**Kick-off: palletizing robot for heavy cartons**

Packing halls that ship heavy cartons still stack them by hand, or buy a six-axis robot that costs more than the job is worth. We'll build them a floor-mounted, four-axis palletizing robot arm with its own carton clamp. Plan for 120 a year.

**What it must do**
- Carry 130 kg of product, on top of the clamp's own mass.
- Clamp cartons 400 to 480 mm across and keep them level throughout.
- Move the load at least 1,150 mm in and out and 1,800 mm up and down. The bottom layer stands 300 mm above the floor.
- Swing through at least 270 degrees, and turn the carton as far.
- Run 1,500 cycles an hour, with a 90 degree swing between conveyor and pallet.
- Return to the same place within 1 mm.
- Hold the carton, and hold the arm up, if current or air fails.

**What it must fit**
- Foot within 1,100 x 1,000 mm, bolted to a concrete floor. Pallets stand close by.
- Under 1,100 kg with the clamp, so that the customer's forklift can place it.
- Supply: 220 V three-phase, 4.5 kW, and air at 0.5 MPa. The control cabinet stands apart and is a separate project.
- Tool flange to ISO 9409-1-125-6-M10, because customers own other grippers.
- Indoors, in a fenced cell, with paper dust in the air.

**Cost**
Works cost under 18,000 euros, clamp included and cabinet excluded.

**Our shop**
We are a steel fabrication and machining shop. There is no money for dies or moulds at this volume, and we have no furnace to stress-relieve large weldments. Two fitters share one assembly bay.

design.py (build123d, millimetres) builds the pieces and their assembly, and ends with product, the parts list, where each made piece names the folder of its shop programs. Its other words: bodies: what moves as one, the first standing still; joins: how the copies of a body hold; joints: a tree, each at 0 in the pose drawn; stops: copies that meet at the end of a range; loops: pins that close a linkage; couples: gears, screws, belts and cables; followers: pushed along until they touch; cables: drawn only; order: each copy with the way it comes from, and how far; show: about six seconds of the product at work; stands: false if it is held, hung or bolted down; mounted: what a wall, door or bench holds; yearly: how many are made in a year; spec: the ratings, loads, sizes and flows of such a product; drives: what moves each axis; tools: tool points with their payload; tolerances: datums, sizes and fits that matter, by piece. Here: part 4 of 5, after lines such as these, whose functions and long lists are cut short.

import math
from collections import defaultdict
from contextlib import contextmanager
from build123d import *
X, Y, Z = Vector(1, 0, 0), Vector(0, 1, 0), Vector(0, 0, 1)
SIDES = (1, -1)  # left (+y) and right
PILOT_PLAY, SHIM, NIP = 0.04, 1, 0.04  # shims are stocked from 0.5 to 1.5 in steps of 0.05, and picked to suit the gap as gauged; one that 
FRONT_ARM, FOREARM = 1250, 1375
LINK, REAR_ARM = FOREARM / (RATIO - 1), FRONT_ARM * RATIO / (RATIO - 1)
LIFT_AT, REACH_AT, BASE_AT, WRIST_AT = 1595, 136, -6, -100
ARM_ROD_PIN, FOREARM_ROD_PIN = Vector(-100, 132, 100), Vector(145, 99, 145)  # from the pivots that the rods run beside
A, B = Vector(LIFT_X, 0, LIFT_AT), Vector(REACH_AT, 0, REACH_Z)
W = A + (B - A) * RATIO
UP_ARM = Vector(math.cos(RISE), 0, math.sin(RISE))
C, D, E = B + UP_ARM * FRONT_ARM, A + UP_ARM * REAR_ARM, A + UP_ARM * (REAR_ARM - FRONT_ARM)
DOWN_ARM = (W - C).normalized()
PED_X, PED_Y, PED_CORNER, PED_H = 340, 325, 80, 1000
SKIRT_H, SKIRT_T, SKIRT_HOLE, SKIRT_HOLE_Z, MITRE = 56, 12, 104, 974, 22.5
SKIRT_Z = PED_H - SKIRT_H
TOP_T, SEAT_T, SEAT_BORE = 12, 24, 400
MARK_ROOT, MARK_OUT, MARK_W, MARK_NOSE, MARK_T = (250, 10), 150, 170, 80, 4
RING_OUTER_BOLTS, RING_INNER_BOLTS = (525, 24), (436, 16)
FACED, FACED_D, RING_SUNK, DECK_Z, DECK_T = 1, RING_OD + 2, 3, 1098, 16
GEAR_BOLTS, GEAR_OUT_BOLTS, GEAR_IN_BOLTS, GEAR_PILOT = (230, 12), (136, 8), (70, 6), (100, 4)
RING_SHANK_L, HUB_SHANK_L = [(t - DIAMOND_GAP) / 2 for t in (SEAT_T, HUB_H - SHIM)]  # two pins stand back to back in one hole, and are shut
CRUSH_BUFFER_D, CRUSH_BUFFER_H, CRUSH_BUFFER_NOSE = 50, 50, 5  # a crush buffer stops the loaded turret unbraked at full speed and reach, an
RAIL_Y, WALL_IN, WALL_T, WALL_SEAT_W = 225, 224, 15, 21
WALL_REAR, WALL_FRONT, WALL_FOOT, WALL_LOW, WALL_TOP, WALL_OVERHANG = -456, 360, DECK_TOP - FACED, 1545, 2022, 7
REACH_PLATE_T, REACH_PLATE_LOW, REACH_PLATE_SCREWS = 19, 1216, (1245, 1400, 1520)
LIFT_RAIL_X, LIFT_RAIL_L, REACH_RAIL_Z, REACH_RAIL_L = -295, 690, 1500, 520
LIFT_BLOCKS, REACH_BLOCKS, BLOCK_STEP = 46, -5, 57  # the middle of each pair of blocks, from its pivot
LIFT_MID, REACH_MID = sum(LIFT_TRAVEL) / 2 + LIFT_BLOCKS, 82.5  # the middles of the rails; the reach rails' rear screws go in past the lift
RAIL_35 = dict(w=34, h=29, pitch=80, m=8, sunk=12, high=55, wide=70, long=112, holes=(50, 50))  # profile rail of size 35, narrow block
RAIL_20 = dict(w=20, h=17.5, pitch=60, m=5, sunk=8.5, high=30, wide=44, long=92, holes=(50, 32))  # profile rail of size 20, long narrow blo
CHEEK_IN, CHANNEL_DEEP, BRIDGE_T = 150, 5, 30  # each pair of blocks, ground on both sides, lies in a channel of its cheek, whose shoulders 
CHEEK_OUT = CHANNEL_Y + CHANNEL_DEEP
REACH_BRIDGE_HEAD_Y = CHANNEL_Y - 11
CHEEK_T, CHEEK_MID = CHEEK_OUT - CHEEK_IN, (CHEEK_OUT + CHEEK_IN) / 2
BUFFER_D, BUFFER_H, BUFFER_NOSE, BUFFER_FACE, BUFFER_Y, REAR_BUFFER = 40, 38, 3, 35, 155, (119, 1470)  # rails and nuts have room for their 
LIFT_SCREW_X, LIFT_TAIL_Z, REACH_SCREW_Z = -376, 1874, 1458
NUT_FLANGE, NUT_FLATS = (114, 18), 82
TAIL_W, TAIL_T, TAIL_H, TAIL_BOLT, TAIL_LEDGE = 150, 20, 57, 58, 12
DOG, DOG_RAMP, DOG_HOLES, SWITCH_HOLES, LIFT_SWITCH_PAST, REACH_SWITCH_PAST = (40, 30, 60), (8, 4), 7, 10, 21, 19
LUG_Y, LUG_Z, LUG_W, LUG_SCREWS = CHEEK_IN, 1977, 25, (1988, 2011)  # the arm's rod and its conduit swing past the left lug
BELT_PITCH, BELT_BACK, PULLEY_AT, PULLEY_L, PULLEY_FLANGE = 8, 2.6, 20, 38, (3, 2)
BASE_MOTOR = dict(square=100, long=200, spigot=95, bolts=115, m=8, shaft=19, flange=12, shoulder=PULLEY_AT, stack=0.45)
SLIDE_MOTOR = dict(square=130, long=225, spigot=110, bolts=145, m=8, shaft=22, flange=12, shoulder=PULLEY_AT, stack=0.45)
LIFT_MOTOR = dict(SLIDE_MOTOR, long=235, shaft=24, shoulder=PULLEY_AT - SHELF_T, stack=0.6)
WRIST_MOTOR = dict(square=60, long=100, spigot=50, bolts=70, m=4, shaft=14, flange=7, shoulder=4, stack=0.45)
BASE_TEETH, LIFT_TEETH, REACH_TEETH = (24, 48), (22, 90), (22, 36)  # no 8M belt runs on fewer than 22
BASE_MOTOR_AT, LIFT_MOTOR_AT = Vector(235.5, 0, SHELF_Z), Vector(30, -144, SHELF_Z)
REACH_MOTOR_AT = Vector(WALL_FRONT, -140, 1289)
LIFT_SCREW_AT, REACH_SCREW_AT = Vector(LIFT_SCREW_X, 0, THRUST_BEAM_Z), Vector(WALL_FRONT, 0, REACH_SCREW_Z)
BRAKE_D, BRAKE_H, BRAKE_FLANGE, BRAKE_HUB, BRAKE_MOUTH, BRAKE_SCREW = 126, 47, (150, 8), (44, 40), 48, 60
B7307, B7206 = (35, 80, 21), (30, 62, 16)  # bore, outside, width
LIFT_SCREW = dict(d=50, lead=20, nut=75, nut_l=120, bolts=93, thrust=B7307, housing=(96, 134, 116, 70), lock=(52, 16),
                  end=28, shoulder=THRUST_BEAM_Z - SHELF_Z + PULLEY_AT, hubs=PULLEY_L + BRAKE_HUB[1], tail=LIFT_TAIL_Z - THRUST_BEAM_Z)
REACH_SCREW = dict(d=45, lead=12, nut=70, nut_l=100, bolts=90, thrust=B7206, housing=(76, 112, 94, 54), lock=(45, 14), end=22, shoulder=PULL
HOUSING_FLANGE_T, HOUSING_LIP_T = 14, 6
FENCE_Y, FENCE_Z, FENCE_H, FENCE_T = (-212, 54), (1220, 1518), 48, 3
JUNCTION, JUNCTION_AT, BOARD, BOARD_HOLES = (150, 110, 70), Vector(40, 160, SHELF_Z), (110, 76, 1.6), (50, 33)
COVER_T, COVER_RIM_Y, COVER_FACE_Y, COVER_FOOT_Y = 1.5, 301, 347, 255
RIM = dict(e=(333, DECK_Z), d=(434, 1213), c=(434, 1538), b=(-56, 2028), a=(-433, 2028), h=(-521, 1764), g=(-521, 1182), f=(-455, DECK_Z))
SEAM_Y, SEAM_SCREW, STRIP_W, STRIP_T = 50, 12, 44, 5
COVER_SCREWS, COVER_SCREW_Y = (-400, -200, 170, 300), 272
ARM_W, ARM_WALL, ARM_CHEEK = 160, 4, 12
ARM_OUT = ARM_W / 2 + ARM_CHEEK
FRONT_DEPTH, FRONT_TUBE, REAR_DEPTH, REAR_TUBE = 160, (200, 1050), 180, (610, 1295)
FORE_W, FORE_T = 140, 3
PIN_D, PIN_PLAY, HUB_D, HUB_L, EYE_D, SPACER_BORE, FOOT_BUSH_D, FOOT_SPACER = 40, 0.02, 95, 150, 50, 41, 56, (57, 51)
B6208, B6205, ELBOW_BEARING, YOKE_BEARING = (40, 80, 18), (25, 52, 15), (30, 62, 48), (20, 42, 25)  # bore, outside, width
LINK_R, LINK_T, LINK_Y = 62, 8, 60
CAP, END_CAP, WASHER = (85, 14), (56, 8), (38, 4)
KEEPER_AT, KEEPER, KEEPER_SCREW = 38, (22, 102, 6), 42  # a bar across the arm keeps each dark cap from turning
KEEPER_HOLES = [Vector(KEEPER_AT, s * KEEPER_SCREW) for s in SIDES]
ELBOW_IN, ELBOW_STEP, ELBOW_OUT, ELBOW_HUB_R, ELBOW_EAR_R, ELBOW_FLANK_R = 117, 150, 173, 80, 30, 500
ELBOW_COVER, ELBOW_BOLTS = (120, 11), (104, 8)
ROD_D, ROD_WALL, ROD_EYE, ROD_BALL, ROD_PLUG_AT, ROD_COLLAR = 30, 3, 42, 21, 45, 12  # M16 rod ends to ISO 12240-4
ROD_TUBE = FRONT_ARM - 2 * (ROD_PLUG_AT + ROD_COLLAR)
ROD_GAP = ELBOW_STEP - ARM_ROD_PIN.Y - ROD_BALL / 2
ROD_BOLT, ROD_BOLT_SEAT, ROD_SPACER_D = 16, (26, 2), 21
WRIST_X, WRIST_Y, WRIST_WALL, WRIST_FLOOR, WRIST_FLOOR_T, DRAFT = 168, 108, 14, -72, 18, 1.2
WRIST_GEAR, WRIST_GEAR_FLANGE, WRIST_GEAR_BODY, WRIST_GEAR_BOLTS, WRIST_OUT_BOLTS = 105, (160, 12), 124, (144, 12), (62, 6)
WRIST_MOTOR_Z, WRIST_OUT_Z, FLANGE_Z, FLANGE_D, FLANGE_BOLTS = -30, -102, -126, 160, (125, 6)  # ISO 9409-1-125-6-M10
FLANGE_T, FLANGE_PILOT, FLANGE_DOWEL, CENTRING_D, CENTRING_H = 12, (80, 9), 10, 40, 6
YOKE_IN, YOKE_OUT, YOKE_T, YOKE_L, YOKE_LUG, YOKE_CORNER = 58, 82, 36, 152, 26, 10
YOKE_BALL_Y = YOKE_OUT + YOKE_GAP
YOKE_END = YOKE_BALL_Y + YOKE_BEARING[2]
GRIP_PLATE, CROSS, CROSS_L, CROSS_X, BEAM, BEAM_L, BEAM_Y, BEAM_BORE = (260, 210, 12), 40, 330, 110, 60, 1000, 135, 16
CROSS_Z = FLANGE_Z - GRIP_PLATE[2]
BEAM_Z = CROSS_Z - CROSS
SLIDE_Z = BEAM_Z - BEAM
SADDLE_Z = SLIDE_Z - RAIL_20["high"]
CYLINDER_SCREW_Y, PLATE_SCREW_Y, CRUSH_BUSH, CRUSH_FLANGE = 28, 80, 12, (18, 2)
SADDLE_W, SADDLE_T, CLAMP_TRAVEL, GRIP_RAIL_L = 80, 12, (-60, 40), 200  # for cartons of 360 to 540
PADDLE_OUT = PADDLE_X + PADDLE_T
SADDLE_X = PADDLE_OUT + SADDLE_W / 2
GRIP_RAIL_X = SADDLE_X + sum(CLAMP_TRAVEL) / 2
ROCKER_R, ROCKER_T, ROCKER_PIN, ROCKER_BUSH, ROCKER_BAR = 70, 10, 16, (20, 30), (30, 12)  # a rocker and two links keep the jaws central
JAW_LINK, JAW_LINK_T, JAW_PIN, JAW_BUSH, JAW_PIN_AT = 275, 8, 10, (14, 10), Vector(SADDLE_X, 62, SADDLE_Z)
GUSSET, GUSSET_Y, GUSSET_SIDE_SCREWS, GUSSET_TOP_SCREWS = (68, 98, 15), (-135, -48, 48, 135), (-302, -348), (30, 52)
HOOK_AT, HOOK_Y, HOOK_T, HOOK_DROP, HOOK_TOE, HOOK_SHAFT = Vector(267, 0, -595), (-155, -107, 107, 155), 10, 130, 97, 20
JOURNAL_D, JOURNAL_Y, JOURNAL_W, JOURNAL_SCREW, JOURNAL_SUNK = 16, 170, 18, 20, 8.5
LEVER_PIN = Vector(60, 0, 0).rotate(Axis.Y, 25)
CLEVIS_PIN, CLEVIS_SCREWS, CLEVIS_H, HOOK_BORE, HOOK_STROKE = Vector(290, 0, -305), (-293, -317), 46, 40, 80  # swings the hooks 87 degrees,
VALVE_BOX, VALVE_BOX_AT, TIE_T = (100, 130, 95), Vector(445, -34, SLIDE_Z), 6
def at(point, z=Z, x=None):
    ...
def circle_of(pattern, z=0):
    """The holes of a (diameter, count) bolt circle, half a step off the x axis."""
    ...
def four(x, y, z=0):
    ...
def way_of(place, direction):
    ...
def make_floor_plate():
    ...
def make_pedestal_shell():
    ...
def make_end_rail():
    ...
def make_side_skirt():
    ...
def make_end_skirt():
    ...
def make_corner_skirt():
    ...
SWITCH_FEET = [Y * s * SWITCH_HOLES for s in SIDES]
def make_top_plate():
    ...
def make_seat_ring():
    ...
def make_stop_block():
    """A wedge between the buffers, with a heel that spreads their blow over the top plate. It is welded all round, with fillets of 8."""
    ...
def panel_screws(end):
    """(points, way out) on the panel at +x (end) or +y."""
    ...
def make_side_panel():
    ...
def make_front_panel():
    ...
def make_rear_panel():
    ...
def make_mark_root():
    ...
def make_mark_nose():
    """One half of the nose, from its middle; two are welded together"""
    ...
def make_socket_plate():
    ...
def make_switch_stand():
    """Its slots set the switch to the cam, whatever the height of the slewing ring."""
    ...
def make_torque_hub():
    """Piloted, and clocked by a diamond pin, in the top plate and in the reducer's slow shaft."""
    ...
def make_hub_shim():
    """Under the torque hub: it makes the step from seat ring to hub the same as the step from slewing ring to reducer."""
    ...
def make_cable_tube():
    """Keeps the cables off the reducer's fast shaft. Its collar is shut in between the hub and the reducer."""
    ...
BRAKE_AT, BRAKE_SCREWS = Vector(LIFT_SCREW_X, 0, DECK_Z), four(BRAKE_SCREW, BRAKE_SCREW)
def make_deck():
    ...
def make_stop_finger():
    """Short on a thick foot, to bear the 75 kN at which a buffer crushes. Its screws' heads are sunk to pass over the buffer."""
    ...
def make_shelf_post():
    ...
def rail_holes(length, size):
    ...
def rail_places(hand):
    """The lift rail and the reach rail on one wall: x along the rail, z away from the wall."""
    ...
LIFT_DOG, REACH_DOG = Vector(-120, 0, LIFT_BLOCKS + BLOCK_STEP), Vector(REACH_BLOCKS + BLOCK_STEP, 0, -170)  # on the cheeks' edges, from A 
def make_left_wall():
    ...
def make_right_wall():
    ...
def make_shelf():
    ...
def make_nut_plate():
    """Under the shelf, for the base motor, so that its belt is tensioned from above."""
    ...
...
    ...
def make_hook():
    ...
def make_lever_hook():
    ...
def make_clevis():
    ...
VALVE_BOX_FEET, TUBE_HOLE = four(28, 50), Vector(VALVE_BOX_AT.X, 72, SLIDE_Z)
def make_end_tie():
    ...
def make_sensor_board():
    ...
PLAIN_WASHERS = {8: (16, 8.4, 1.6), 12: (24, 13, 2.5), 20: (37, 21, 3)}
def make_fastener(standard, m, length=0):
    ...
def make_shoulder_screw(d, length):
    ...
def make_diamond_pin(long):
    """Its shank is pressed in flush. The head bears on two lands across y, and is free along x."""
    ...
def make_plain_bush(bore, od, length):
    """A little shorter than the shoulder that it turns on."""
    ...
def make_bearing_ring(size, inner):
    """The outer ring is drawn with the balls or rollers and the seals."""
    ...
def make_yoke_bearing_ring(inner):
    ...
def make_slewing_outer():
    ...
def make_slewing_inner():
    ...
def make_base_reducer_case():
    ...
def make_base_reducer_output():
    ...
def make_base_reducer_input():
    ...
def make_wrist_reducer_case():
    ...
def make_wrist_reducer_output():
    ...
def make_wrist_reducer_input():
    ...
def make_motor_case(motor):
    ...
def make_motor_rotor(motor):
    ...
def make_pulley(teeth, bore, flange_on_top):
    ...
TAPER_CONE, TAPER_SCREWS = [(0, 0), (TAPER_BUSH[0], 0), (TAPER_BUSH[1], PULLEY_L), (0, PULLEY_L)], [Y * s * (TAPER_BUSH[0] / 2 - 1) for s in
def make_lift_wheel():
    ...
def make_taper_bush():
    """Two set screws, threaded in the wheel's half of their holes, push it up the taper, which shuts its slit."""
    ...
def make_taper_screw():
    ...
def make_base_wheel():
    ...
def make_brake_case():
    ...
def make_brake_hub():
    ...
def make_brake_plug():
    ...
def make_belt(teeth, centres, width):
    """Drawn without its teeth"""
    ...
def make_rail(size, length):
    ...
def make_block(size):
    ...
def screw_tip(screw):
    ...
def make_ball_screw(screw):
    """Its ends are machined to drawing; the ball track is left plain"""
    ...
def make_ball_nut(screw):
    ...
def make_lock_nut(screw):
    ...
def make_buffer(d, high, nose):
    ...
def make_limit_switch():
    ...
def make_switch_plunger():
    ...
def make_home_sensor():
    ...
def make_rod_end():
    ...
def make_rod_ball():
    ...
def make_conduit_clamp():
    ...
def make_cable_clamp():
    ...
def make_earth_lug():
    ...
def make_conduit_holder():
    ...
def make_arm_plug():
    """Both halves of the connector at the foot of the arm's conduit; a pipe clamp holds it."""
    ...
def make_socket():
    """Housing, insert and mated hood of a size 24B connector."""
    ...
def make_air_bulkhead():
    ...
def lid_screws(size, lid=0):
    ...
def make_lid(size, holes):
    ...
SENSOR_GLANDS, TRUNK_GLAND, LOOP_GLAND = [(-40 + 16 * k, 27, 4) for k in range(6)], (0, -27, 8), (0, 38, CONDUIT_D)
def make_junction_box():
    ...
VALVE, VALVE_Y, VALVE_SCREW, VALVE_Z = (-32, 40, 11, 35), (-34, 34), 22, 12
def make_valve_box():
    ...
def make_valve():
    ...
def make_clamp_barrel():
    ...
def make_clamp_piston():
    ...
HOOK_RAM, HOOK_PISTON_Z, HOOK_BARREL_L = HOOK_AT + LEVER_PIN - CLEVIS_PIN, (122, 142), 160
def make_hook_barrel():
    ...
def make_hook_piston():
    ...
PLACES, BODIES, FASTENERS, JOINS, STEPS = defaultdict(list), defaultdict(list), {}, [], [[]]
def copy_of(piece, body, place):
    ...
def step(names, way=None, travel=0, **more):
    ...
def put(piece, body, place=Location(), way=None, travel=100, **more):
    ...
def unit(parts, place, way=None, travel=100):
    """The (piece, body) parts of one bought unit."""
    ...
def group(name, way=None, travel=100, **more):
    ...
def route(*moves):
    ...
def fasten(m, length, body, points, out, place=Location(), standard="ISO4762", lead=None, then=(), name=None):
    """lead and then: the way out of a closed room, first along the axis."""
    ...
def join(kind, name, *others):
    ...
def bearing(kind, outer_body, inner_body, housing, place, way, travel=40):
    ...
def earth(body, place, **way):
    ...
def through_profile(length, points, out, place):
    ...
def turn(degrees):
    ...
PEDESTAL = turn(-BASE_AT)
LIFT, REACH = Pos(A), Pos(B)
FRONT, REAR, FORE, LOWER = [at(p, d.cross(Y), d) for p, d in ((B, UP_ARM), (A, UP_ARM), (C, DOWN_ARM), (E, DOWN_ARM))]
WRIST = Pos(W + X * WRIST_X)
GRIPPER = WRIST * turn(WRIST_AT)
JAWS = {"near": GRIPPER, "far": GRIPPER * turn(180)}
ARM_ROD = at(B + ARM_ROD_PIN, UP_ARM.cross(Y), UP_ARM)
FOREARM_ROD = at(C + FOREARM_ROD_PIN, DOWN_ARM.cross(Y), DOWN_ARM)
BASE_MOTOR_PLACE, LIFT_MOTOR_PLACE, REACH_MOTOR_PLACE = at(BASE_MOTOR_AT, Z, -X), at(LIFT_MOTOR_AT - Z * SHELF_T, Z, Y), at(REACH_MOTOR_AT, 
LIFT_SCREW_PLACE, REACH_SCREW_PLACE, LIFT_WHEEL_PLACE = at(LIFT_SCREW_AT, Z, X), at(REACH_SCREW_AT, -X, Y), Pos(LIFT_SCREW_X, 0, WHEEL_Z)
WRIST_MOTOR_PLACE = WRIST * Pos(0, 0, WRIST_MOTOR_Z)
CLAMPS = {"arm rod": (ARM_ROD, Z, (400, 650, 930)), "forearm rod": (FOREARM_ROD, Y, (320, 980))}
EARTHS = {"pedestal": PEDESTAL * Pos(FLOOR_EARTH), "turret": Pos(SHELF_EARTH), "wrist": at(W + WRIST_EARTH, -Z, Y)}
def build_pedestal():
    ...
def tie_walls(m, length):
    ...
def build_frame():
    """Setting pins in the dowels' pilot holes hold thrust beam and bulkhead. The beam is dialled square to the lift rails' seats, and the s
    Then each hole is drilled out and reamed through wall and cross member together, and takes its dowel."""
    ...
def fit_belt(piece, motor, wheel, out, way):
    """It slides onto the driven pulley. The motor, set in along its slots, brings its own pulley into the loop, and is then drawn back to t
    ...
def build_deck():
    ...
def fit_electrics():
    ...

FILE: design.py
def fit_rails(axis, length, centre):
    for hand in SIDES:
        place = rail_places(hand)[axis == "reach"]
        put(f"{axis.title()} rail", "turret", place, -hand * Y, 20)
        fasten(8, 30, "turret", [(x, 0, RAIL_35["h"] - RAIL_35["sunk"]) for x in rail_holes(length, RAIL_35)], Z, place, lead=60, then=[Z * 800])
        for s in (-1, 1):
            put("Rail block", f"{axis} carriage", place * Pos(centre + s * BLOCK_STEP, 0, 0), way_of(place, X), length)


def shaft_end(body, place, pulley, end=-PULLEY_AT - PULLEY_L, **way):
    """A keyed pulley, drawn against its shoulder by a washer and a screw."""
    out = way_of(place, -Z)
    if pulley:
        put(pulley, body, place * Pos(0, 0, end), out, 45)
    put("Shaft washer", body, place * Pos(0, 0, end - WASHER[1]), out, 25)
    fasten(8, 20, body, [Z * (end - WASHER[1])], -Z, place, "ISO4017", **way)


def fit_motor(axis, kind, motor, place):
    """The pulley goes down through the shelf with its motor; the reach motor's goes on last, from outside."""
    with group(f"{axis} motor", way_of(place, Z), 80):
        unit([(f"{kind} motor", "turret"), (f"{kind} rotor", f"{axis} rotor")], place)
        if axis != "reach":
            shaft_end(f"{axis} rotor", place, f"{axis.title()} pulley", -motor["shoulder"] - PULLEY_L)
    fasten(8, {"base": 30, "lift": 20, "reach": 45}[axis], "turret", circle_of((motor["bolts"], 4), motor["flange"]), Z, place)
    if axis == "reach":
        step([copy_of("Pin washer", "turret", place * at(p, -Z)) for p in circle_of((motor["bolts"], 4), -REACH_PLATE_T)], way_of(place, -Z), 20)
        fasten(8, 0, "turret", circle_of((motor["bolts"], 4), -REACH_PLATE_T - WASHER[1]), -Z, place, "ISO7040")


def fit_carriage(axis, screw, place, nut, pivot, arm):
    """The carriage with its screw and the screw's bearings, built on the bench."""
    body, shaft, title, along = f"{axis} carriage", f"{axis} screw", axis.title(), way_of(place, Z)
    put(f"{title} bridge", body, pivot)
    step([copy_of(f"{title} ball screw", shaft, place), copy_of(f"{title} ball nut", body, pivot * nut)], way_of(nut, Z), 750)
    fasten(10, 30, body, [q + Z * (NUT_FLANGE[1] - 11) for q in nut_screws(screw)], Z, pivot * nut)
    if axis == "reach":
        for p in REAR_BUFFERS:
            put("Buffer", body, pivot * at(p, -X), -X, 20)
    housing = put(f"{title} thrust housing", "turret", place * Pos(0, 0, SHIM), -along, 190)
    for k in (1, 0):  # a back-to-back pair
        bearing(f"{title} bearing", "turret", shaft, housing, place * Pos(0, 0, k * screw["thrust"][2]), -along, 190)
    put(f"{title} lock nut", shaft, place, -along, 150)
    tail = at(place.position + along * screw["tail"], along, -Y)
    join("press", bearing("Bearing 6205", "turret", shaft, None, tail * Pos(0, 0, (TAIL_T - B6205[2]) / 2), along)[1], f"{title} ball screw-1")
    for hand, name in zip(SIDES, ("Left", "Right")):
        with group(f"{name.lower()} {axis} cheek", hand * Y, 30):
            plate = put(f"{name} {axis} cheek", body, pivot)
            bearing("Pivot bearing", body, arm, plate, pivot * at(Y * hand * CHEEK_IN, hand * Y), -hand * Y)
        length, y = (45, CHEEK_OUT) if axis == "lift" else (30, REACH_BRIDGE_HEAD_Y)
        fasten(10, length, body, [(x, hand * y, z) for x, z in cheek_screws(axis == "lift")[1]], hand * Y, pivot)
    return tail


def close_carriage(axis, pivot, tail, dog, aside):
    """The gaps at the blocks and under the tail housing are gauged, and shimmed."""
    body, blocks = f"{axis} carriage", cheek_screws(axis == "lift")[0]
    for hand in SIDES:
        channel = pivot * channel_place(hand, axis == "lift")
        put("Block shim", body, channel, way_of(channel, X), 500)
        fasten(8, 30, body, [(x, hand * CHEEK_IN, z) for x, z in blocks], -hand * Y, pivot, lead=45, then=[Z * 700])
    put("Tail housing", "turret", tail, way_of(tail, Z), 40)
    put("Tail shim", "turret", tail * at((0, -TAIL_H, TAIL_T / 2), -Y, X), way_of(tail, Z), 30)
    fasten(10, 90, "turret", [(s * TAIL_BOLT, TAIL_LEDGE, TAIL_T / 2) for s in SIDES], Y, tail)
    put("Dog", body, pivot * dog, **route(way_of(dog, Z) * 45, aside, Z * 700))
    fasten(5, 40, body, [(s * DOG_HOLES, 0, DOG[1]) for s in SIDES], Z, pivot * dog, lead=45, then=[aside, Z * 700])


def fit_brake():
    """Once the screw has its line, the wheel's bush and the brake go onto its end from below, in plain sight. The brake's own screws are tightened last."""
    brake, (_, flange) = Pos(BRAKE_AT), BRAKE_FLANGE
    put("Taper bush", "lift screw", LIFT_WHEEL_PLACE, -Z, 120)
    step([copy_of("Taper screw", "lift screw", LIFT_WHEEL_PLACE * Pos(p)) for p in TAPER_SCREWS], -Z, 120)
    case = unit([("Brake case", "turret"), ("Brake hub", "lift screw")], brake, -Z)[0]
    shaft_end("lift screw", LIFT_SCREW_PLACE, None, screw_tip(LIFT_SCREW) - 1, lead=60, then=[X * -300])
    fasten(8, 0, "turret", [p - Z * flange for p in BRAKE_SCREWS], -Z, brake, "ISO7089")
    fasten(8, 25, "turret", [p - Z * (flange + PLAIN_WASHERS[8][2]) for p in BRAKE_SCREWS], -Z, brake)
    join("press", put("Brake plug", "turret", brake * Pos(0, 0, -flange), -Z, 20), case)

def fit_lift():
    fit_rails("lift", LIFT_RAIL_L, LIFT_AT + LIFT_BLOCKS - LIFT_MID)
    for s in SIDES:
        put("Buffer", "turret", Pos(LIFT_SCREW_AT + Y * s * BUFFER_Y), Z, 20)
    put("Lift housing shim", "turret", LIFT_SCREW_PLACE, Z, 800)
    with group("lift slide", Z, 900):
        tail = fit_carriage("lift", LIFT_SCREW, LIFT_SCREW_PLACE, LIFT_NUT, LIFT, "rear arm")
    fasten(10, 35, "turret", housing_screws(LIFT_SCREW, SHIM + HOUSING_FLANGE_T), Z, LIFT_SCREW_PLACE, lead=130, then=[X * -300])
    put("Rear plate", "turret", way=-X, travel=60)
    tie_walls(8, 30)
    close_carriage("lift", LIFT, tail, at(LIFT_DOG + Y * CHEEK_MID, -X, Z), Y * -20)
    fit_brake()
    for hand in SIDES:
        place = Pos(LIFT_RAIL_X, 0, 0) * turn(90 - 90 * hand)
        with group(f"stop lug {hand}", Z):
            put("Stop lug", "turret", place)
            put("Buffer", "turret", place * at((0, CHEEK_MID, LUG_Z), -Z), -Z, 20)
        fasten(10, 35, "turret", [(0, WALL_IN + WALL_T, z) for z in LUG_SCREWS], Y, place)


def build_turret():
    with group("turret", Z, 250):  # on a trestle, open from below
        for stage in (build_deck, build_frame, fit_electrics, fit_lift):
            stage()
    for window in (X, Y):  # reached through the pedestal's windows
        fasten(12, 60, "pedestal", [p for p in circle_of(RING_INNER_BOLTS, PED_H - TOP_T) if abs(p.dot(window)) > abs(p.dot(window.cross(Z)))], -Z, PEDESTAL, lead=350, then=[way_of(PEDESTAL, window) * 750])
    fasten(12, 70, "pedestal", circle_of(GEAR_OUT_BOLTS, PED_H - TOP_T), -Z, PEDESTAL, lead=350, then=[way_of(PEDESTAL, X) * 600])


def build_drives():
    fit_motor("base", "Base", BASE_MOTOR, BASE_MOTOR_PLACE)
    fit_motor("lift", "Lift", LIFT_MOTOR, LIFT_MOTOR_PLACE)
    fit_rails("reach", REACH_RAIL_L, REACH_AT + REACH_BLOCKS - REACH_MID)
    with group("reach slide", X, 600):
        tail = fit_carriage("reach", REACH_SCREW, REACH_SCREW_PLACE, REACH_NUT, REACH, "front arm")
    close_carriage("reach", REACH, tail, at(REACH_DOG + Y * CHEEK_MID, -Z, -X), Y * -80)
    put("Reach housing shim", "turret", REACH_SCREW_PLACE, X)
    with group("reach plate", X, 300):
        plate, middle = put("Reach plate", "turret"), (WALL_FRONT + REACH_PLATE_T, sum(FENCE_Y) / 2, sum(FENCE_Z) / 2)
        for s in SIDES:
            join("weld", put("Belt fence", "turret", at(middle, X, s * Y), X, 30), plate)
        for s in SIDES:
            put("Buffer", "turret", at((WALL_FRONT, s * BUFFER_Y, REACH_RAIL_Z), -X), -X, 20)
        fit_motor("reach", "Slide", SLIDE_MOTOR, REACH_MOTOR_PLACE)
    fasten(8, 35, "turret", reach_plate_screws(), X)
    fasten(10, 30, "turret", housing_screws(REACH_SCREW, SHIM + HOUSING_FLANGE_T), Z, REACH_SCREW_PLACE, lead=75, then=[Z * 600])
    shaft_end("reach screw", REACH_SCREW_PLACE, "Reach wheel")
    fit_belt("Reach belt", REACH_MOTOR_AT, REACH_SCREW_AT, -X, X)
    shaft_end("reach rotor", REACH_MOTOR_PLACE, "Reach pulley")


def along_y(point, y, hand=1):
    return at(point + Y * hand * y, hand * Y)


def weld_arm(name, place, length, span):
    """Gives the cheeks of the foot and of the head, left one first."""
    body, title = f"{name} arm", name.title()
    tube, forks = put(f"{title} arm tube", body, place), []
    for x, s in ((span[0] + 3, -1), (span[1] - 3 - ARM_WALL, 1)):
        join("weld", put(f"{title} tube end", body, place * Pos(x, 0, 0), s * UP_ARM, 30), tube)
    for kinds, x, s in ((("foot", "foot"), 0, 1), (("head", "keeper"), length, -1)):
        forks.append([put(f"{title} {kind} cheek", body, place * at((x, hand * ARM_W / 2, 0), hand * Y, s * X), hand * Y, 30) for kind, hand in zip(kinds, SIDES)])
        join("weld", tube, *forks[-1])
    return forks


def fill_hub(hub, body, pin_body, point, spacer="Hub spacer"):
    bearing("Pivot bearing", body, pin_body, hub, along_y(point, HUB_L / 2 - B6208[2]), Y)
    put(spacer, pin_body, along_y(point, B6208[2] - HUB_L / 2), -Y, 150)
    bearing("Pivot bearing", body, pin_body, hub, along_y(point, HUB_L / 2 - B6208[2], -1), -Y)


def cap(piece, body, point, y, hand):
    put(piece, body, along_y(point, y, hand), hand * Y, 30)
    fasten(12, 30, body, [point + Y * hand * (y + (END_CAP[1] if piece == "End cap" else CAP[1] - 8))], hand * Y)


def kept_cap(body, point):
    place = at(point - Y * ARM_OUT, -Y, -UP_ARM)
    put("Keeper", body, place, -Y, 20)
    fasten(8, 16, body, [p + Z * KEEPER[2] for p in KEEPER_HOLES], Z, place)
    put("Dark cap", body, place, -Y, 30)
    fasten(12, 30, body, [Z * (CAP[1] - 8)], Z, place)


def bushes(piece, body, point, cheeks):
    for hand, cheek_copy in zip(SIDES, cheeks):
        join("press", put(piece, body, along_y(point, HUB_L / 2, hand), hand * Y, 40), cheek_copy)


def foot_pin(body, point):
    put("Foot pin", body, along_y(point, 0), -Y, 450)
    for hand in SIDES:
        cap("End cap", body, point, CHEEK_IN + B6208[2], hand)


def build_arms():
    with group("rear arm", UP_ARM, 900):
        with group("rear arm weldment"):  # the eyes of both arms are reamed in line after welding
            rear_foot, rear_head = weld_arm("rear", REAR, REAR_ARM, REAR_TUBE)
        with group("lower link", DOWN_ARM, 200):
            hubs = [put("Waisted hub", "lower link", along_y(E, 0))]
            plates = [put("Link plate", "lower link", LOWER * Pos(0, LINK_Y + LINK_T, 0), Y)]
            hubs.append(put("Pivot hub", "lower link", along_y(B, 0), -Y, 160))
            plates.append(put("Link plate", "lower link", LOWER * Pos(0, -LINK_Y, 0), -Y))
            for hub in hubs:
                join("weld", hub, *plates)
            fill_hub(hubs[0], "lower link", "rear arm", E, "Waist spacer")
            fill_hub(hubs[1], "lower link", "front arm", B)
        bushes("Fork bush", "rear arm", E, rear_foot)
        put("Fork pin", "rear arm", along_y(E, 0), -Y, 220)
        for hand in SIDES:
            cap("Pivot cap", "rear arm", E, ARM_OUT, hand)
        put("Rear foot spacer", "rear arm", along_y(A, -ARM_W / 2), -UP_ARM, 120)
        bushes("Foot bush", "rear arm", A, rear_foot)
    foot_pin("rear arm", A)
    with group("front arm", UP_ARM, 400):
        with group("front arm weldment"):
            front_foot, front_head = weld_arm("front", FRONT, FRONT_ARM, FRONT_TUBE)
        bushes("Foot bush", "front arm", B, front_foot)
    foot_pin("front arm", B)
    with group("forearm", UP_ARM, 300):
        body = "forearm"
        sides = [put("Forearm side", body, FORE * Pos(0, FORE_W / 2, 0))]
        skins = [put(piece, body, FORE, -Y) for piece in ("Forearm top", "Forearm bottom")]
        sides.append(put("Forearm side", body, FORE * Pos(0, FORE_T - FORE_W / 2, 0), -Y))
        join("weld", skins[0], skins[1], *sides)
        join("weld", skins[1], *sides)
        hubs = [put("Pivot hub", body, along_y(p, 0), -Y, 160) for p in (D, C, W)]
        for hub in hubs:
            join("weld", hub, *sides)
        for hub, pin_body, point in zip(hubs, ("rear arm", "front arm", "wrist"), (D, C, W)):
            fill_hub(hub, body, pin_body, point)
    bushes("Fork bush", "rear arm", D, rear_head)
    put("Fork pin", "rear arm", along_y(D, 0), -Y, 220)
    kept_cap("rear arm", D)
    cap("Pivot cap", "rear arm", D, ARM_OUT, 1)
    bushes("Fork bush", "front arm", C, front_head)
    put("Elbow pin", "front arm", along_y(C, 0), -Y, 280)
    kept_cap("front arm", C)
    put("Elbow spacer", "front arm", along_y(C, ARM_OUT), Y)
    with group("elbow plate", Y):
        plate = put("Elbow plate", "elbow plate", Pos(C))
        bearing("Elbow bearing", "elbow plate", "front arm", plate, along_y(C, ELBOW_BEARING_Y), Y, 70)
        join("press", put("Rod bush", "elbow plate", along_y(C + ARM_ROD_PIN, ROD_BALL / 2 + ROD_GAP), -Y, 70), plate)
        cover = Pos(C) * ELBOW_COVER_PLACE
        put("Elbow cover", "elbow plate", cover, Y, 30)
        fasten(6, 16, "elbow plate", circle_of(ELBOW_BOLTS, ELBOW_COVER[1] - 7), Z, cover)
    put("Shaft washer", "front arm", cover, Y, 30)
    fasten(8, 20, "front arm", [Z * WASHER[1]], Z, cover)


def weld_rod(body):
    place, eye, clamps = CLAMPS[body]
    along, start = way_of(place, X), ROD_PLUG_AT + ROD_COLLAR
    tube = put("Rod tube", body, place * at(X * start, X))
    for x, s in ((start, 1), (start + ROD_TUBE, -1)):
        join("weld", put("Rod plug", body, place * at(X * x, s * X), -s * along, 40), tube)
    for x in clamps[::-1]:  # two halves and a screw each, drawn as one and slid on
        join("clamp", put("Conduit clamp", body, place * at(X * x, X, eye), -along, x), tube)


def rod_end(body, pin_body, place):
    """x runs from the eye into the rod. Half a turn of it changes the rod by 1 mm, and the flange's level by 0.3 degrees."""
    with group(f"rod end {len(PLACES['Rod end']) + 1}", way_of(place, -X), 30):
        unit([("Rod end", body), ("Rod end ball", pin_body)], place * at((0, 0, 0), Y, X))
        fasten(16, 0, body, [X * (ROD_PLUG_AT - 8)], X, place, "ISO4035")


def rod_bolt(length, body, point, head_y, way=UP_ARM, spacer=True):
    """Washer and nut are held behind the eye, and the screw is turned into them."""
    if spacer:
        put("Rod spacer", body, along_y(point, ROD_BALL / 2), Z)
    for standard, y in (("ISO7089", 0), ("ISO4032", 2.5)):
        fasten(12, 0, body, [point - Y * (ROD_BALL / 2 + y)], -Y, standard=standard, lead=5, then=[way * 800])
    put(f"Shoulder screw {ROD_BOLT}x{length}", body, along_y(point, head_y - point.Y), Y, length + 25)


def build_wrist():
    body, axis, ear = "wrist", WRIST, W + WRIST_EAR
    with group("wrist", DOWN_ARM, 250):
        bracket = put("Wrist bracket", body, Pos(W))
        unit([("Wrist reducer case", body), ("Wrist reducer input", "wrist rotor")], axis, -Z)
        STEPS[-1][-1]["put"].append(copy_of("Wrist reducer output", "gripper", GRIPPER))
        fasten(6, 25, body, circle_of(WRIST_GEAR_BOLTS, WRIST_FLOOR - WRIST_GEAR_FLANGE[1]), -Z, axis)
        unit([("Wrist motor", body), ("Wrist rotor", "wrist rotor")], WRIST_MOTOR_PLACE, Z, 250)
        fasten(4, 16, body, circle_of((WRIST_MOTOR["bolts"], 4), WRIST_MOTOR["flange"]), Z, WRIST_MOTOR_PLACE)
        put("Tool flange", "gripper", GRIPPER * Pos(0, 0, FLANGE_Z), -Z, 30)
        fasten(8, 20, "gripper", circle_of(WRIST_OUT_BOLTS, FLANGE_Z + FLANGE_PILOT[1] + 9), -Z, GRIPPER)
        for place in (Pos(W + WRIST_PAD), Pos(W) * WRIST_HOLDER):
            put("Conduit holder", body, place, way_of(place, X), 30)
            fasten(6, 16, body, [X * 6], X, place)
        earth(body, EARTHS[body])
        put("Home sensor", body, Pos(W) * WRIST_SENSOR, -Z, 60)
        fasten(4, 16, body, [p + Z * 7 for p in SWITCH_FEET], Z, Pos(W) * WRIST_SENSOR)
        for hand in SIDES:
            put("Yoke spacer", "forearm rod", along_y(ear, YOKE_OUT, hand), hand * Y, 50)
            bearing("Yoke bearing", body, "forearm rod", bracket, along_y(ear, YOKE_BALL_Y, hand), hand * Y)
    put("Wrist pin", body, along_y(W, 0), -Y, 230)
    for hand in SIDES:
        put("Wrist bush", body, along_y(W, HUB_L / 2, hand), hand * Y, 50)
        cap("End cap", body, W, WRIST_Y - END_CAP[1], hand)
    with group("forearm rod", DOWN_ARM.cross(Y), 200):
        weld_rod("forearm rod")
        rod_end("forearm rod", "elbow plate", FOREARM_ROD)
        plug, face = ROD_PLUG_AT + 2 * ROD_COLLAR + ROD_TUBE, FOREARM - YOKE_L
        fasten(16, 80, "forearm rod", [X * (face + 24)], X, FOREARM_ROD, "ROD")
        for x in (plug, face - 8):
            fasten(16, 0, "forearm rod", [X * x], X, FOREARM_ROD, "ISO4035")
        put("Yoke", "forearm rod", at(ear, Y.cross(DOWN_ARM), -DOWN_ARM), DOWN_ARM, 40)
    rod_bolt(80, "elbow plate", C + FOREARM_ROD_PIN, ELBOW_OUT - ROD_BOLT_SEAT[1])
    for hand in SIDES:
        put("Yoke pin", "forearm rod", along_y(ear, YOKE_IN, hand), -hand * Y, 58)
        put("Pin washer", "forearm rod", along_y(ear, YOKE_END, hand), hand * Y, 20)
        fasten(8, 20, "forearm rod", [ear + Y * hand * (YOKE_END + WASHER[1])], hand * Y)
    with group("arm rod", UP_ARM.cross(Y), 200):
        weld_rod("arm rod")
        rod_end("arm rod", "reach carriage", ARM_ROD)
        rod_end("arm rod", "elbow plate", ARM_ROD * Pos(FRONT_ARM, 0, 0) * Rot(0, 180, 0))
    rod_bolt(50, "reach carriage", B + ARM_ROD_PIN, CHEEK_OUT, X)
    rod_bolt(50, "elbow plate", C + ARM_ROD_PIN, ELBOW_OUT, spacer=False)


def ram_place(jaw):
    return jaw * at(CLEVIS_PIN, HOOK_RAM, Y.cross(HOOK_RAM))


def build_jaw(name, g):
    body, hooks, out, across_jaw = f"{name} jaw", f"{name} hooks", way_of(g, X), way_of(g, Y)
    with group(body, -Z, 60):
        put("Saddle", body, g)
        for y in GUSSET_Y:
            put("Gusset", body, g * Pos(0, y, 0), -Z, 20)
        fasten(5, 16, body, [(PADDLE_OUT + x, y, SADDLE_Z - 6) for x in GUSSET_TOP_SCREWS for y in GUSSET_Y], Z, g)
        put("Push lug", body, g, Z, 20)
        fasten(6, 16, body, [(SADDLE_X, s * 16, SADDLE_Z - SADDLE_T + 7) for s in SIDES], -Z, g)
        paddle = put("Paddle", body, g, -out, 20)
        join("glue", put("Paddle facing", body, g, -out, 20), paddle)
        fasten(6, 20, body, paddle_screws()[:-2], -X, g, "ISO10642")
        with group(hooks, out):
            shaft = put("Hook shaft", hooks, g * at(HOOK_AT, Y))
            for y in (0, *sorted(HOOK_Y, key=abs)):  # TIG welded
                join("weld", put("Hook" if y else "Lever hook", hooks, g * Pos(HOOK_AT + Y * y), across_jaw * (1 if y > 0 else -1), 210), shaft)
            for s in SIDES:
                put("Journal block", body, g * Pos(HOOK_AT + Y * s * (JOURNAL_Y + JOURNAL_W / 2)), across_jaw * s, 30)
        fasten(5, 35, body, journal_screws(PADDLE_OUT + JOURNAL_H - JOURNAL_SUNK), X, g)
        with group(f"{name} hook cylinder", out):
            clevis = put("Clevis", body, g)
            piston = unit([("Hook cylinder", f"{name} barrel"), ("Hook piston", f"{name} piston")], ram_place(g), out)[1]
            join("press", *fasten(8, 32, body, [CLEVIS_PIN - Y * 16], Y, g, "ISO2338"), clevis)
        fasten(6, 20, body, paddle_screws()[-2:], -X, g, "ISO10642")
        join("press", *fasten(8, 20, f"{name} piston", [HOOK_AT + LEVER_PIN - Y * 10], Y, g, "ISO2338"), piston)
    fasten(5, 20, body, [(SADDLE_X + p.X, s * BEAM_Y + p.Y, SADDLE_Z - SADDLE_T) for s in SIDES for p in block_screws(RAIL_20)], -Z, g, lead=40, then=[out * 350])
    fasten(10, 35, body, [(SADDLE_X + PUSH_T / 2, 0, PUSH_Z)], X, g)
    jaw_pin(body, g, JAW_PIN_AT)


def jaw_pin(body, jaw, point):
    put(f"Shoulder screw {JAW_PIN}x{JAW_BUSH[1]}", body, jaw * Pos(point + Z * JAW_BUSH[1]), Z, 25)


def link_place(jaw):
    return jaw * at(ROCKER_END + Z * JAW_BUSH[1] / 2, Z, JAW_PIN_AT - ROCKER_END)


def build_rocker():
    """The rocker with its links, on the bar that joins the beams."""
    g, (_, long) = GRIPPER, ROCKER_BUSH
    with group("rocker", -Z, 40):
        rocker = put("Rocker", "rocker", g * Pos(0, 0, SADDLE_Z) * turn(ROCKER_AT))
        join("press", put("Rocker bush", "rocker", g * Pos(0, 0, ROCKER_BAR_Z - long), Z, 40), rocker)
        for name, jaw in JAWS.items():
            with group(f"{name} link", Z, 20):
                link = put("Jaw link", f"{name} link", link_place(jaw))
                for x in (0, JAW_LINK):
                    join("press", put("Link bush", f"{name} link", link_place(jaw) * Pos(x, 0, -JAW_BUSH[1] / 2), Z, 20), link)
            jaw_pin("rocker", jaw, ROCKER_END)
        put("Rocker bar", "gripper", g, Z, 20)
        put(f"Shoulder screw {ROCKER_PIN}x{long}", "gripper", g * at(Z * (ROCKER_BAR_Z - long), -Z), -Z, 55)
    fasten(5, 35, "gripper", rocker_bar_screws(), -Z, g)


def build_gripper():
    body, g = "gripper", GRIPPER
    with group("gripper plate", -Z, 20):
        plate = put("Gripper plate", body, g * Pos(0, 0, CROSS_Z))
        join("press", put("Centring ring", body, g * Pos(0, 0, FLANGE_Z), Z, 20), plate)
        join("press", *fasten(FLANGE_DOWEL, 20, body, [TOOL_DOWEL + Z * (CROSS_Z + 1)], Z, g, "ISO2338"), plate)
        put("Home sensor", body, g * CARTON_SENSOR, -Z, 20)
        fasten(4, 16, body, [p + Z * 7 for p in SWITCH_FEET], Z, g * CARTON_SENSOR)
    fasten(10, 22, body, circle_of(FLANGE_BOLTS, CROSS_Z), -Z, g)
    with group("gripper frame", -Z, 50):
        put("Beam", body, g * Pos(0, BEAM_Y, BEAM_Z - BEAM / 2))
        put("Cross profile", body, g * Pos(CROSS_X, 0, CROSS_Z - CROSS / 2) * turn(90), Z, 20)
        put("Beam", body, g * Pos(0, -BEAM_Y, BEAM_Z - BEAM / 2), -Z, 20)
        put("Cross profile", body, g * Pos(-CROSS_X, 0, CROSS_Z - CROSS / 2) * turn(90), Z, 20)
        through_profile(65, four(CROSS_X, BEAM_Y, CROSS_Z), Z, g)
        for name, jaw in JAWS.items():
            for s in SIDES:
                rail = jaw * at((GRIP_RAIL_X, s * BEAM_Y, SLIDE_Z), -Z, X)
                put("Jaw rail", body, rail, -Z, 20)
                fasten(5, 30, body, [(x, 0, RAIL_20["h"] - RAIL_20["sunk"]) for x in rail_holes(GRIP_RAIL_L, RAIL_20)], Z, rail)
                put("Jaw block", f"{name} jaw", rail * Pos(SADDLE_X - GRIP_RAIL_X, 0, 0), way_of(jaw, X), 140)
        put("End tie", body, g, -Z, 20)
        fasten(5, 25, body, [(x, s * BEAM_Y, SLIDE_Z - TIE_T) for x in BEAM_TIE_HOLES for s in SIDES], -Z, g)
        box = g * Pos(VALVE_BOX_AT)
        put("Valve box", body, box, Z)
        fasten(5, 8, body, [p + Z * 2 for p in VALVE_BOX_FEET], Z, box)
        for y in VALVE_Y:
            put("Solenoid valve", body, box * Pos(0, y, VALVE_Z), Z, 140)
            fasten(4, 40, body, [(s * VALVE_SCREW, y, VALVE_Z + VALVE[3]) for s in SIDES], Z, box)
        put("Valve box lid", body, box, Z, 20)
        fasten(4, 10, body, lid_screws(VALVE_BOX, 2), Z, box)
        for name, jaw in JAWS.items():
            unit([("Clamp cylinder", body), ("Clamp piston", f"{name} jaw")], jaw, -Z)
            through_profile(55, [(CROSS_X, s * CYLINDER_SCREW_Y, CROSS_Z) for s in SIDES], Z, jaw)
    through_profile(55, four(CROSS_X, PLATE_SCREW_Y, BEAM_Z), -Z, g)
    build_rocker()
    for name, jaw in JAWS.items():
        build_jaw(name, jaw)

def close_covers():
    body = "turret"
    for hand, name in ((-1, "Right"), (1, "Left")):
        with group(f"{name.lower()} cover", hand * Y, 400):  # TIG welded and ground
            pan = put(f"{name} cover pan", body)
            bands = [put(f"{name} {end} band", body, way=-hand * Y) for end in ("front", "rear")]
            join("weld", bands[0], pan, bands[1])
            join("weld", bands[1], pan)
            for band, end, corners, s in zip(bands, ("Front", "Rear"), ("de", "gf"), SIDES):
                join("weld", put(f"{end} cover corner", body, corner_facet(corners, hand)[0].location, (s, hand, -1), 30), pan, band)
                if hand < 0:
                    join("weld", put(f"{end} seam strip", body, Pos(RIM[corners[0]][0] - STRIP_T * (s > 0), s * SEAM_Y, 0), Y), band)
                    join("weld", put("Seam tab", body, tab_place(s > 0), Y), band)
        fasten(6, 12, body, [(x, hand * COVER_SCREW_Y, DECK_Z - COVER_T) for x in COVER_SCREWS], -Z, standard="ISO7380")
    for s in SIDES:
        fasten(5, 8, body, [p + X * s * COVER_T for p in seam_screws(s > 0)], s * X, standard="ISO7380")
        fasten(5, 8, body, [Z * COVER_T], Z, tab_place(s > 0), "ISO7380")
    for piece, angle in (("Side panel", 0), ("Side panel", 180), ("Front panel", 0), ("Rear panel", 180)):
        place, end = PEDESTAL * turn(angle), piece != "Side panel"
        out = way_of(place, X if end else Y)
        put(piece, "pedestal", place, **route(out * 25, Z * 30, out * 400))
        for points, out in panel_screws(end):
            fasten(5, 8, "pedestal", points, out, place, "ISO7380")
    for angle in (0, 180):
        place = PEDESTAL * turn(angle) * Pos(PED_X, 0, SKIRT_Z)
        with group(f"zero mark {angle}", way_of(place, X), 50):
            root = put("Mark root", "pedestal", place)
            halves = [put("Mark nose", "pedestal", place * Pos(0, 0, SKIRT_H / 2) * Rot(flip, 0, 0), way_of(place, X), 30) for flip in (0, 180)]
            join("weld", root, *halves)
            join("weld", *halves)
        for standard, length, x in (("ISO7089", 0, 0), ("ISO4017", 25, 2.5)):
            fasten(12, length, "pedestal", [(MARK_ROOT[1] + x, s * SKIRT_HOLE, SKIRT_HOLE_Z - SKIRT_Z) for s in SIDES], X, place, standard)


def copies(piece, shape=None):
    shape = shape or make_fastener(*FASTENERS[piece][1:])
    return [place * shape for place in PLACES[piece]]


for stage in (build_pedestal, build_turret, build_drives, build_arms, build_wrist, build_gripper, close_covers):
    stage()

if __name__ == "__main__":
    assembly = Compound(children=[
        *copies("Floor plate", make_floor_plate()),  # Floor plate
        *copies("Socket plate", make_socket_plate()),  # Socket plate
        *copies("Pedestal shell", make_pedestal_shell()),  # Pedestal shell
        *copies("End rail", make_end_rail()),  # End rail
        *copies("End skirt", make_end_skirt()),  # End skirt
        *copies("Corner skirt", make_corner_skirt()),  # Corner skirt
        *copies("Side skirt", make_side_skirt()),  # Side skirt
        *copies("Top plate", make_top_plate()),  # Top plate
        *copies("Stop block", make_stop_block()),  # Stop block
        *copies("Earth lug", make_earth_lug()),  # Earth lug
        *copies("Seat ring", make_seat_ring()),  # Seat ring
        *copies("Socket", make_socket()),  # Socket
        *copies("Air bulkhead", make_air_bulkhead()),  # Air bulkhead
        *copies("Switch stand", make_switch_stand()),  # Switch stand
        *copies("Limit switch", make_limit_switch()),  # Limit switch
        *copies("Switch plunger", make_switch_plunger()),  # Switch plunger
        *copies("Home sensor", make_home_sensor()),  # Home sensor
        *copies("Torque hub", make_torque_hub()),  # Torque hub
        *copies("Hub shim", make_hub_shim()),  # Hub shim
        *copies("Cable tube", make_cable_tube()),  # Cable tube
        *copies("Deck", make_deck()),  # Deck
        *copies("Left wall", make_left_wall()),  # Left wall
        *copies("Shelf", make_shelf()),  # Shelf
        *copies("Right wall", make_right_wall()),  # Right wall
        *copies("Bulkhead", make_bulkhead()),  # Bulkhead
        *copies("Rear plate", make_rear_plate()),  # Rear plate
        *copies("Thrust beam", make_thrust_beam()),  # Thrust beam
        *copies("Shelf post", make_shelf_post()),  # Shelf post
        *copies("Stop finger", make_stop_finger()),  # Stop finger
        *copies("Slewing ring outer", make_slewing_outer()),  # Slewing ring outer
        *copies("Slewing ring inner", make_slewing_inner()),  # Slewing ring inner
        *copies("Base reducer case", make_base_reducer_case()),  # Base reducer case
        *copies("Base reducer output", make_base_reducer_output()),  # Base reducer output
        *copies("Base reducer input", make_base_reducer_input()),  # Base reducer input
        *copies("Base wheel", make_base_wheel()),  # Base wheel
        *copies("Base dog", make_base_dog()),  # Base dog
        *copies("Cable clamp", make_cable_clamp()),  # Cable clamp
        *copies("Junction box", make_junction_box()),  # Junction box
        *copies("Sensor board", make_sensor_board()),  # Sensor board
        *copies("Junction box lid", make_lid(JUNCTION, [*SENSOR_GLANDS, TRUNK_GLAND])),  # Junction box lid
        *copies("Conduit holder", make_conduit_holder()),  # Conduit holder
        *copies("Plug clamp", make_conduit_holder()),  # Plug clamp
        *copies("Arm plug", make_arm_plug()),  # Arm plug
        *copies("Nut plate", make_nut_plate()),  # Nut plate
        *copies("Lift motor plate", make_lift_motor_plate()),  # Lift motor plate
        *copies("Base motor", make_motor_case(BASE_MOTOR)),  # Base motor
        *copies("Base rotor", make_motor_rotor(BASE_MOTOR)),  # Base rotor
        *copies("Base pulley", make_pulley(BASE_TEETH[0], BASE_MOTOR["shaft"], True)),  # Base pulley
        *copies("Shaft washer", make_shaft_washer()),  # Shaft washer
        *copies("Base belt", make_belt(BASE_TEETH, BASE_MOTOR_AT.X, 30)),  # Base belt
        *copies("Slide motor", make_motor_case(SLIDE_MOTOR)),  # Slide motor
        *copies("Slide rotor", make_motor_rotor(SLIDE_MOTOR)),  # Slide rotor
        *copies("Lift motor", make_motor_case(LIFT_MOTOR)),  # Lift motor
        *copies("Lift rotor", make_motor_rotor(LIFT_MOTOR)),  # Lift rotor
        *copies("Lift pulley", make_pulley(LIFT_TEETH[0], LIFT_MOTOR["shaft"], True)),  # Lift pulley
        *copies("Lift rail", make_rail(RAIL_35, LIFT_RAIL_L)),  # Lift rail
        *copies("Rail block", make_block(RAIL_35)),  # Rail block
        *copies("Reach rail", make_rail(RAIL_35, REACH_RAIL_L)),  # Reach rail
        *copies("Buffer", make_buffer(BUFFER_D, BUFFER_H, BUFFER_NOSE)),  # Buffer
        *copies("Crush buffer", make_buffer(CRUSH_BUFFER_D, CRUSH_BUFFER_H, CRUSH_BUFFER_NOSE)),  # Crush buffer
        *copies("Lift wheel", make_lift_wheel()),  # Lift wheel
        *copies("Taper bush", make_taper_bush()),  # Taper bush
        *copies("Taper screw", make_taper_screw()),  # Taper screw
        *copies("Lift bridge", make_lift_bridge()),  # Lift bridge
        *copies("Lift ball screw", make_ball_screw(LIFT_SCREW)),  # Lift ball screw
        *copies("Lift ball nut", make_ball_nut(LIFT_SCREW)),  # Lift ball nut
        *copies("Lift thrust housing", make_lift_thrust_housing()),  # Lift thrust housing
        *copies("Reach thrust housing", make_reach_thrust_housing()),  # Reach thrust housing
        *copies("Lift housing shim", make_lift_housing_shim()),  # Lift housing shim
        *copies("Reach housing shim", make_reach_housing_shim()),  # Reach housing shim
        *copies("Lift bearing outer ring", make_bearing_ring(B7307, inner=False)),  # Lift bearing outer ring
        *copies("Lift bearing inner ring", make_bearing_ring(B7307, inner=True)),  # Lift bearing inner ring
        *copies("Reach bearing outer ring", make_bearing_ring(B7206, inner=False)),  # Reach bearing outer ring
        *copies("Reach bearing inner ring", make_bearing_ring(B7206, inner=True)),  # Reach bearing inner ring
        *copies("Lift lock nut", make_lock_nut(LIFT_SCREW)),  # Lift lock nut
        *copies("Reach lock nut", make_lock_nut(REACH_SCREW)),  # Reach lock nut
        *copies("Bearing 6205 outer ring", make_bearing_ring(B6205, inner=False)),  # Bearing 6205 outer ring
        *copies("Bearing 6205 inner ring", make_bearing_ring(B6205, inner=True)),  # Bearing 6205 inner ring
        *copies("Tail housing", make_tail_housing()),  # Tail housing
        *copies("Tail shim", make_tail_shim()),  # Tail shim
        *copies("Block shim", make_block_shim()),  # Block shim
        *copies("Left lift cheek", make_left_lift_cheek()),  # Left lift cheek
        *copies("Pivot bearing outer ring", make_bearing_ring(B6208, inner=False)),  # Pivot bearing outer ring
        *copies("Pivot bearing inner ring", make_bearing_ring(B6208, inner=True)),  # Pivot bearing inner ring
        *copies("Right lift cheek", make_right_lift_cheek()),  # Right lift cheek
        *copies("Brake case", make_brake_case()),  # Brake case
        *copies("Brake hub", make_brake_hub()),  # Brake hub
        *copies("Brake plug", make_brake_plug()),  # Brake plug
        *copies("Lift belt", make_belt(LIFT_TEETH, math.hypot(LIFT_MOTOR_AT.X - LIFT_SCREW_X, LIFT_MOTOR_AT.Y), 30)),  # Lift belt
        *copies("Dog", make_dog()),  # Dog
        *copies("Stop lug", make_stop_lug()),  # Stop lug
        *copies("Reach bridge", make_reach_bridge()),  # Reach bridge
        *copies("Reach ball screw", make_ball_screw(REACH_SCREW)),  # Reach ball screw
        *copies("Reach ball nut", make_ball_nut(REACH_SCREW)),  # Reach ball nut
        *copies("Left reach cheek", make_left_reach_cheek()),  # Left reach cheek
        *copies("Right reach cheek", make_right_reach_cheek()),  # Right reach cheek
        *copies("Reach plate", make_reach_plate()),  # Reach plate
        *copies("Belt fence", make_belt_fence()),  # Belt fence
        *copies("Reach pulley", make_pulley(REACH_TEETH[0], SLIDE_MOTOR["shaft"], False)),  # Reach pulley
        *copies("Reach wheel", make_pulley(REACH_TEETH[1], REACH_SCREW["end"], True)),  # Reach wheel
        *copies("Pin washer", make_pin_washer()),  # Pin washer
        *copies("Reach belt", make_belt(REACH_TEETH, (REACH_MOTOR_AT - REACH_SCREW_AT).length, 20)),  # Reach belt
        *copies("Rear arm tube", make_rear_arm_tube()),  # Rear arm tube
        *copies("Rear tube end", make_rear_tube_end()),  # Rear tube end
        *copies("Rear foot cheek", make_rear_foot_cheek()),  # Rear foot cheek
        *copies("Rear head cheek", make_rear_head_cheek()),  # Rear head cheek
        *copies("Rear keeper cheek", make_rear_keeper_cheek()),  # Rear keeper cheek
        *copies("Pivot hub", make_pivot_hub()),  # Pivot hub
        *copies("Link plate", make_link_plate()),  # Link plate
        *copies("Hub spacer", make_hub_spacer()),  # Hub spacer
        *copies("Waisted hub", make_waisted_hub()),  # Waisted hub
        *copies("Waist spacer", make_waist_spacer()),  # Waist spacer
        *copies("Fork bush", make_fork_bush()),  # Fork bush
        *copies("Fork pin", make_fork_pin()),  # Fork pin
        *copies("Keeper", make_keeper()),  # Keeper
        *copies("Dark cap", make_dark_cap()),  # Dark cap
        *copies("Pivot cap", make_pivot_cap()),  # Pivot cap
        *copies("Rear foot spacer", make_rear_foot_spacer()),  # Rear foot spacer
        *copies("Foot bush", make_foot_bush()),  # Foot bush
        *copies("Foot pin", make_foot_pin()),  # Foot pin
        *copies("End cap", make_end_cap()),  # End cap
        *copies("Front arm tube", make_front_arm_tube()),  # Front arm tube
        *copies("Front tube end", make_front_tube_end()),  # Front tube end
        *copies("Front foot cheek", make_front_foot_cheek()),  # Front foot cheek
        *copies("Front head cheek", make_front_head_cheek()),  # Front head cheek
        *copies("Front keeper cheek", make_front_keeper_cheek()),  # Front keeper cheek
        *copies("Forearm side", make_forearm_side()),  # Forearm side
        *copies("Forearm top", make_forearm_top()),  # Forearm top
        *copies("Forearm bottom", make_forearm_bottom()),  # Forearm bottom
        *copies("Elbow pin", make_elbow_pin()),  # Elbow pin
        *copies("Elbow spacer", make_elbow_spacer()),  # Elbow spacer
        *copies("Elbow plate", make_elbow_plate()),  # Elbow plate
        *copies("Elbow bearing outer ring", make_bearing_ring(ELBOW_BEARING, inner=False)),  # Elbow bearing outer ring
        *copies("Elbow bearing inner ring", make_bearing_ring(ELBOW_BEARING, inner=True)),  # Elbow bearing inner ring
        *copies("Rod bush", make_rod_bush()),  # Rod bush
        *copies("Elbow cover", make_elbow_cover()),  # Elbow cover
        *copies("Wrist bracket", make_wrist_bracket()),  # Wrist bracket
        *copies("Wrist reducer case", make_wrist_reducer_case()),  # Wrist reducer case
        *copies("Wrist reducer input", make_wrist_reducer_input()),  # Wrist reducer input
        *copies("Wrist reducer output", make_wrist_reducer_output()),  # Wrist reducer output
        *copies("Wrist motor", make_motor_case(WRIST_MOTOR)),  # Wrist motor
        *copies("Wrist rotor", make_motor_rotor(WRIST_MOTOR)),  # Wrist rotor
        *copies("Tool flange", make_tool_flange()),  # Tool flange
        *copies("Yoke spacer", make_yoke_spacer()),  # Yoke spacer
        *copies("Yoke bearing outer ring", make_yoke_bearing_ring(inner=False)),  # Yoke bearing outer ring
        *copies("Yoke bearing inner ring", make_yoke_bearing_ring(inner=True)),  # Yoke bearing inner ring
        *copies("Wrist pin", make_wrist_pin()),  # Wrist pin
        *copies("Wrist bush", make_wrist_bush()),  # Wrist bush
        *copies("Rod tube", make_rod_tube()),  # Rod tube
        *copies("Rod plug", make_rod_plug()),  # Rod plug
        *copies("Conduit clamp", make_conduit_clamp()),  # Conduit clamp
        *copies("Rod end", make_rod_end()),  # Rod end
        *copies("Rod end ball", make_rod_ball()),  # Rod end ball
        *copies("Yoke", make_yoke()),  # Yoke
        *copies("Rod spacer", make_rod_spacer()),  # Rod spacer
        *copies("Shoulder screw 16x80", make_shoulder_screw(ROD_BOLT, 80)),  # Shoulder screw 16x80
        *copies("Yoke pin", make_yoke_pin()),  # Yoke pin
        *copies("Shoulder screw 16x50", make_shoulder_screw(ROD_BOLT, 50)),  # Shoulder screw 16x50
        *copies("Gripper plate", make_gripper_plate()),  # Gripper plate
        *copies("Centring ring", make_centring_ring()),  # Centring ring
        *copies("Beam", make_beam()),  # Beam
        *copies("Cross profile", make_cross_profile()),  # Cross profile
        *copies("Crush bush", make_crush_bush()),  # Crush bush
        *copies("Jaw rail", make_rail(RAIL_20, GRIP_RAIL_L)),  # Jaw rail
        *copies("Jaw block", make_block(RAIL_20)),  # Jaw block
        *copies("End tie", make_end_tie()),  # End tie
        *copies("Valve box", make_valve_box()),  # Valve box
        *copies("Solenoid valve", make_valve()),  # Solenoid valve
        *copies("Valve box lid", make_lid(VALVE_BOX, [LOOP_GLAND])),  # Valve box lid
        *copies("Clamp cylinder", make_clamp_barrel()),  # Clamp cylinder
        *copies("Clamp piston", make_clamp_piston()),  # Clamp piston
        *copies("Rocker", make_rocker()),  # Rocker
        *copies("Rocker bush", make_plain_bush(ROCKER_PIN, *ROCKER_BUSH)),  # Rocker bush
        *copies("Rocker bar", make_rocker_bar()),  # Rocker bar
        *copies("Jaw link", make_jaw_link()),  # Jaw link
        *copies("Link bush", make_plain_bush(JAW_PIN, *JAW_BUSH)),  # Link bush
        *copies("Shoulder screw 16x30", make_shoulder_screw(ROCKER_PIN, ROCKER_BUSH[1])),  # Shoulder screw 16x30
        *copies("Shoulder screw 10x10", make_shoulder_screw(JAW_PIN, JAW_BUSH[1])),  # Shoulder screw 10x10
        *copies("Saddle", make_saddle()),  # Saddle
        *copies("Gusset", make_gusset()),  # Gusset
        *copies("Push lug", make_push_lug()),  # Push lug
        *copies("Paddle", make_paddle()),  # Paddle
        *copies("Paddle facing", make_paddle_facing()),  # Paddle facing
        *copies("Hook shaft", make_hook_shaft()),  # Hook shaft
        *copies("Lever hook", make_lever_hook()),  # Lever hook
        *copies("Hook", make_hook()),  # Hook
        *copies("Journal block", make_journal_block()),  # Journal block
        *copies("Clevis", make_clevis()),  # Clevis
        *copies("Hook cylinder", make_hook_barrel()),  # Hook cylinder
        *copies("Hook piston", make_hook_piston()),  # Hook piston
        *copies("Right cover pan", make_right_cover_pan()),  # Right cover pan
        *copies("Right front band", make_right_front_band()),  # Right front band
        *copies("Right rear band", make_right_rear_band()),  # Right rear band
        *copies("Front cover corner", make_front_cover_corner()),  # Front cover corner
        *copies("Front seam strip", make_front_seam_strip()),  # Front seam strip
        *copies("Rear cover corner", make_rear_cover_corner()),  # Rear cover corner
        *copies("Rear seam strip", make_rear_seam_strip()),  # Rear seam strip
        *copies("Seam tab", make_seam_tab()),  # Seam tab
        *copies("Left cover pan", make_left_cover_pan()),  # Left cover pan
        *copies("Left front band", make_left_front_band()),  # Left front band
        *copies("Left rear band", make_left_rear_band()),  # Left rear band
        *copies("Side panel", make_side_panel()),  # Side panel
        *copies("Front panel", make_front_panel()),  # Front panel
        *copies("Rear panel", make_rear_panel()),  # Rear panel
        *copies("Mark root", make_mark_root()),  # Mark root
        *copies("Mark nose", make_mark_nose()),  # Mark nose
        *copies("Nylon-insert nut M8"),  # Nylon-insert nut M8
        *copies("Countersunk screw M6x20"),  # Countersunk screw M6x20
        *copies("Dowel pin 8x20"),  # Dowel pin 8x20
        *copies("Dowel pin 8x32"),  # Dowel pin 8x32
        *copies("Dowel pin 10x20"),  # Dowel pin 10x20
        *copies("Dowel pin 10x30"),  # Dowel pin 10x30
        *copies("Dowel pin 12x30"),  # Dowel pin 12x30
        *copies("Ring diamond pin", make_diamond_pin(RING_SHANK_L)),  # Ring diamond pin
        *copies("Hub diamond pin", make_diamond_pin(HUB_SHANK_L)),  # Hub diamond pin
        *copies("Hexagon bolt M8x20"),  # Hexagon bolt M8x20
        *copies("Hexagon bolt M12x25"),  # Hexagon bolt M12x25
        *copies("Nut M4"),  # Nut M4
        *copies("Nut M12"),  # Nut M12
        *copies("Nut M20"),  # Nut M20
        *copies("Thin nut M16"),  # Thin nut M16
        *copies("Cap screw M3x8"),  # Cap screw M3x8
        *copies("Cap screw M4x10"),  # Cap screw M4x10
        *copies("Cap screw M4x16"),  # Cap screw M4x16
        *copies("Cap screw M4x35"),  # Cap screw M4x35
        *copies("Cap screw M4x40"),  # Cap screw M4x40
        *copies("Cap screw M5x8"),  # Cap screw M5x8
        *copies("Cap screw M5x10"),  # Cap screw M5x10
        *copies("Cap screw M5x16"),  # Cap screw M5x16
        *copies("Cap screw M5x20"),  # Cap screw M5x20
        *copies("Cap screw M5x25"),  # Cap screw M5x25
        *copies("Cap screw M5x30"),  # Cap screw M5x30
        *copies("Cap screw M5x35"),  # Cap screw M5x35
        *copies("Cap screw M5x40"),  # Cap screw M5x40
        *copies("Cap screw M5x45"),  # Cap screw M5x45
        *copies("Earth screw"),  # Earth screw
        *copies("Cap screw M6x16"),  # Cap screw M6x16
        *copies("Cap screw M6x25"),  # Cap screw M6x25
        *copies("Cap screw M8x16"),  # Cap screw M8x16
        *copies("Cap screw M8x20"),  # Cap screw M8x20
        *copies("Cap screw M8x25"),  # Cap screw M8x25
        *copies("Cap screw M8x30"),  # Cap screw M8x30
        *copies("Cap screw M8x35"),  # Cap screw M8x35
        *copies("Cap screw M8x45"),  # Cap screw M8x45
        *copies("Cap screw M8x55"),  # Cap screw M8x55
        *copies("Cap screw M8x65"),  # Cap screw M8x65
        *copies("Cap screw M8x110"),  # Cap screw M8x110
        *copies("Cap screw M10x16"),  # Cap screw M10x16
        *copies("Cap screw M10x22"),  # Cap screw M10x22
        *copies("Cap screw M10x30"),  # Cap screw M10x30
        *copies("Cap screw M10x35"),  # Cap screw M10x35
        *copies("Cap screw M10x45"),  # Cap screw M10x45
        *copies("Cap screw M10x90"),  # Cap screw M10x90
        *copies("Cap screw M12x30"),  # Cap screw M12x30
        *copies("Cap screw M12x40"),  # Cap screw M12x40
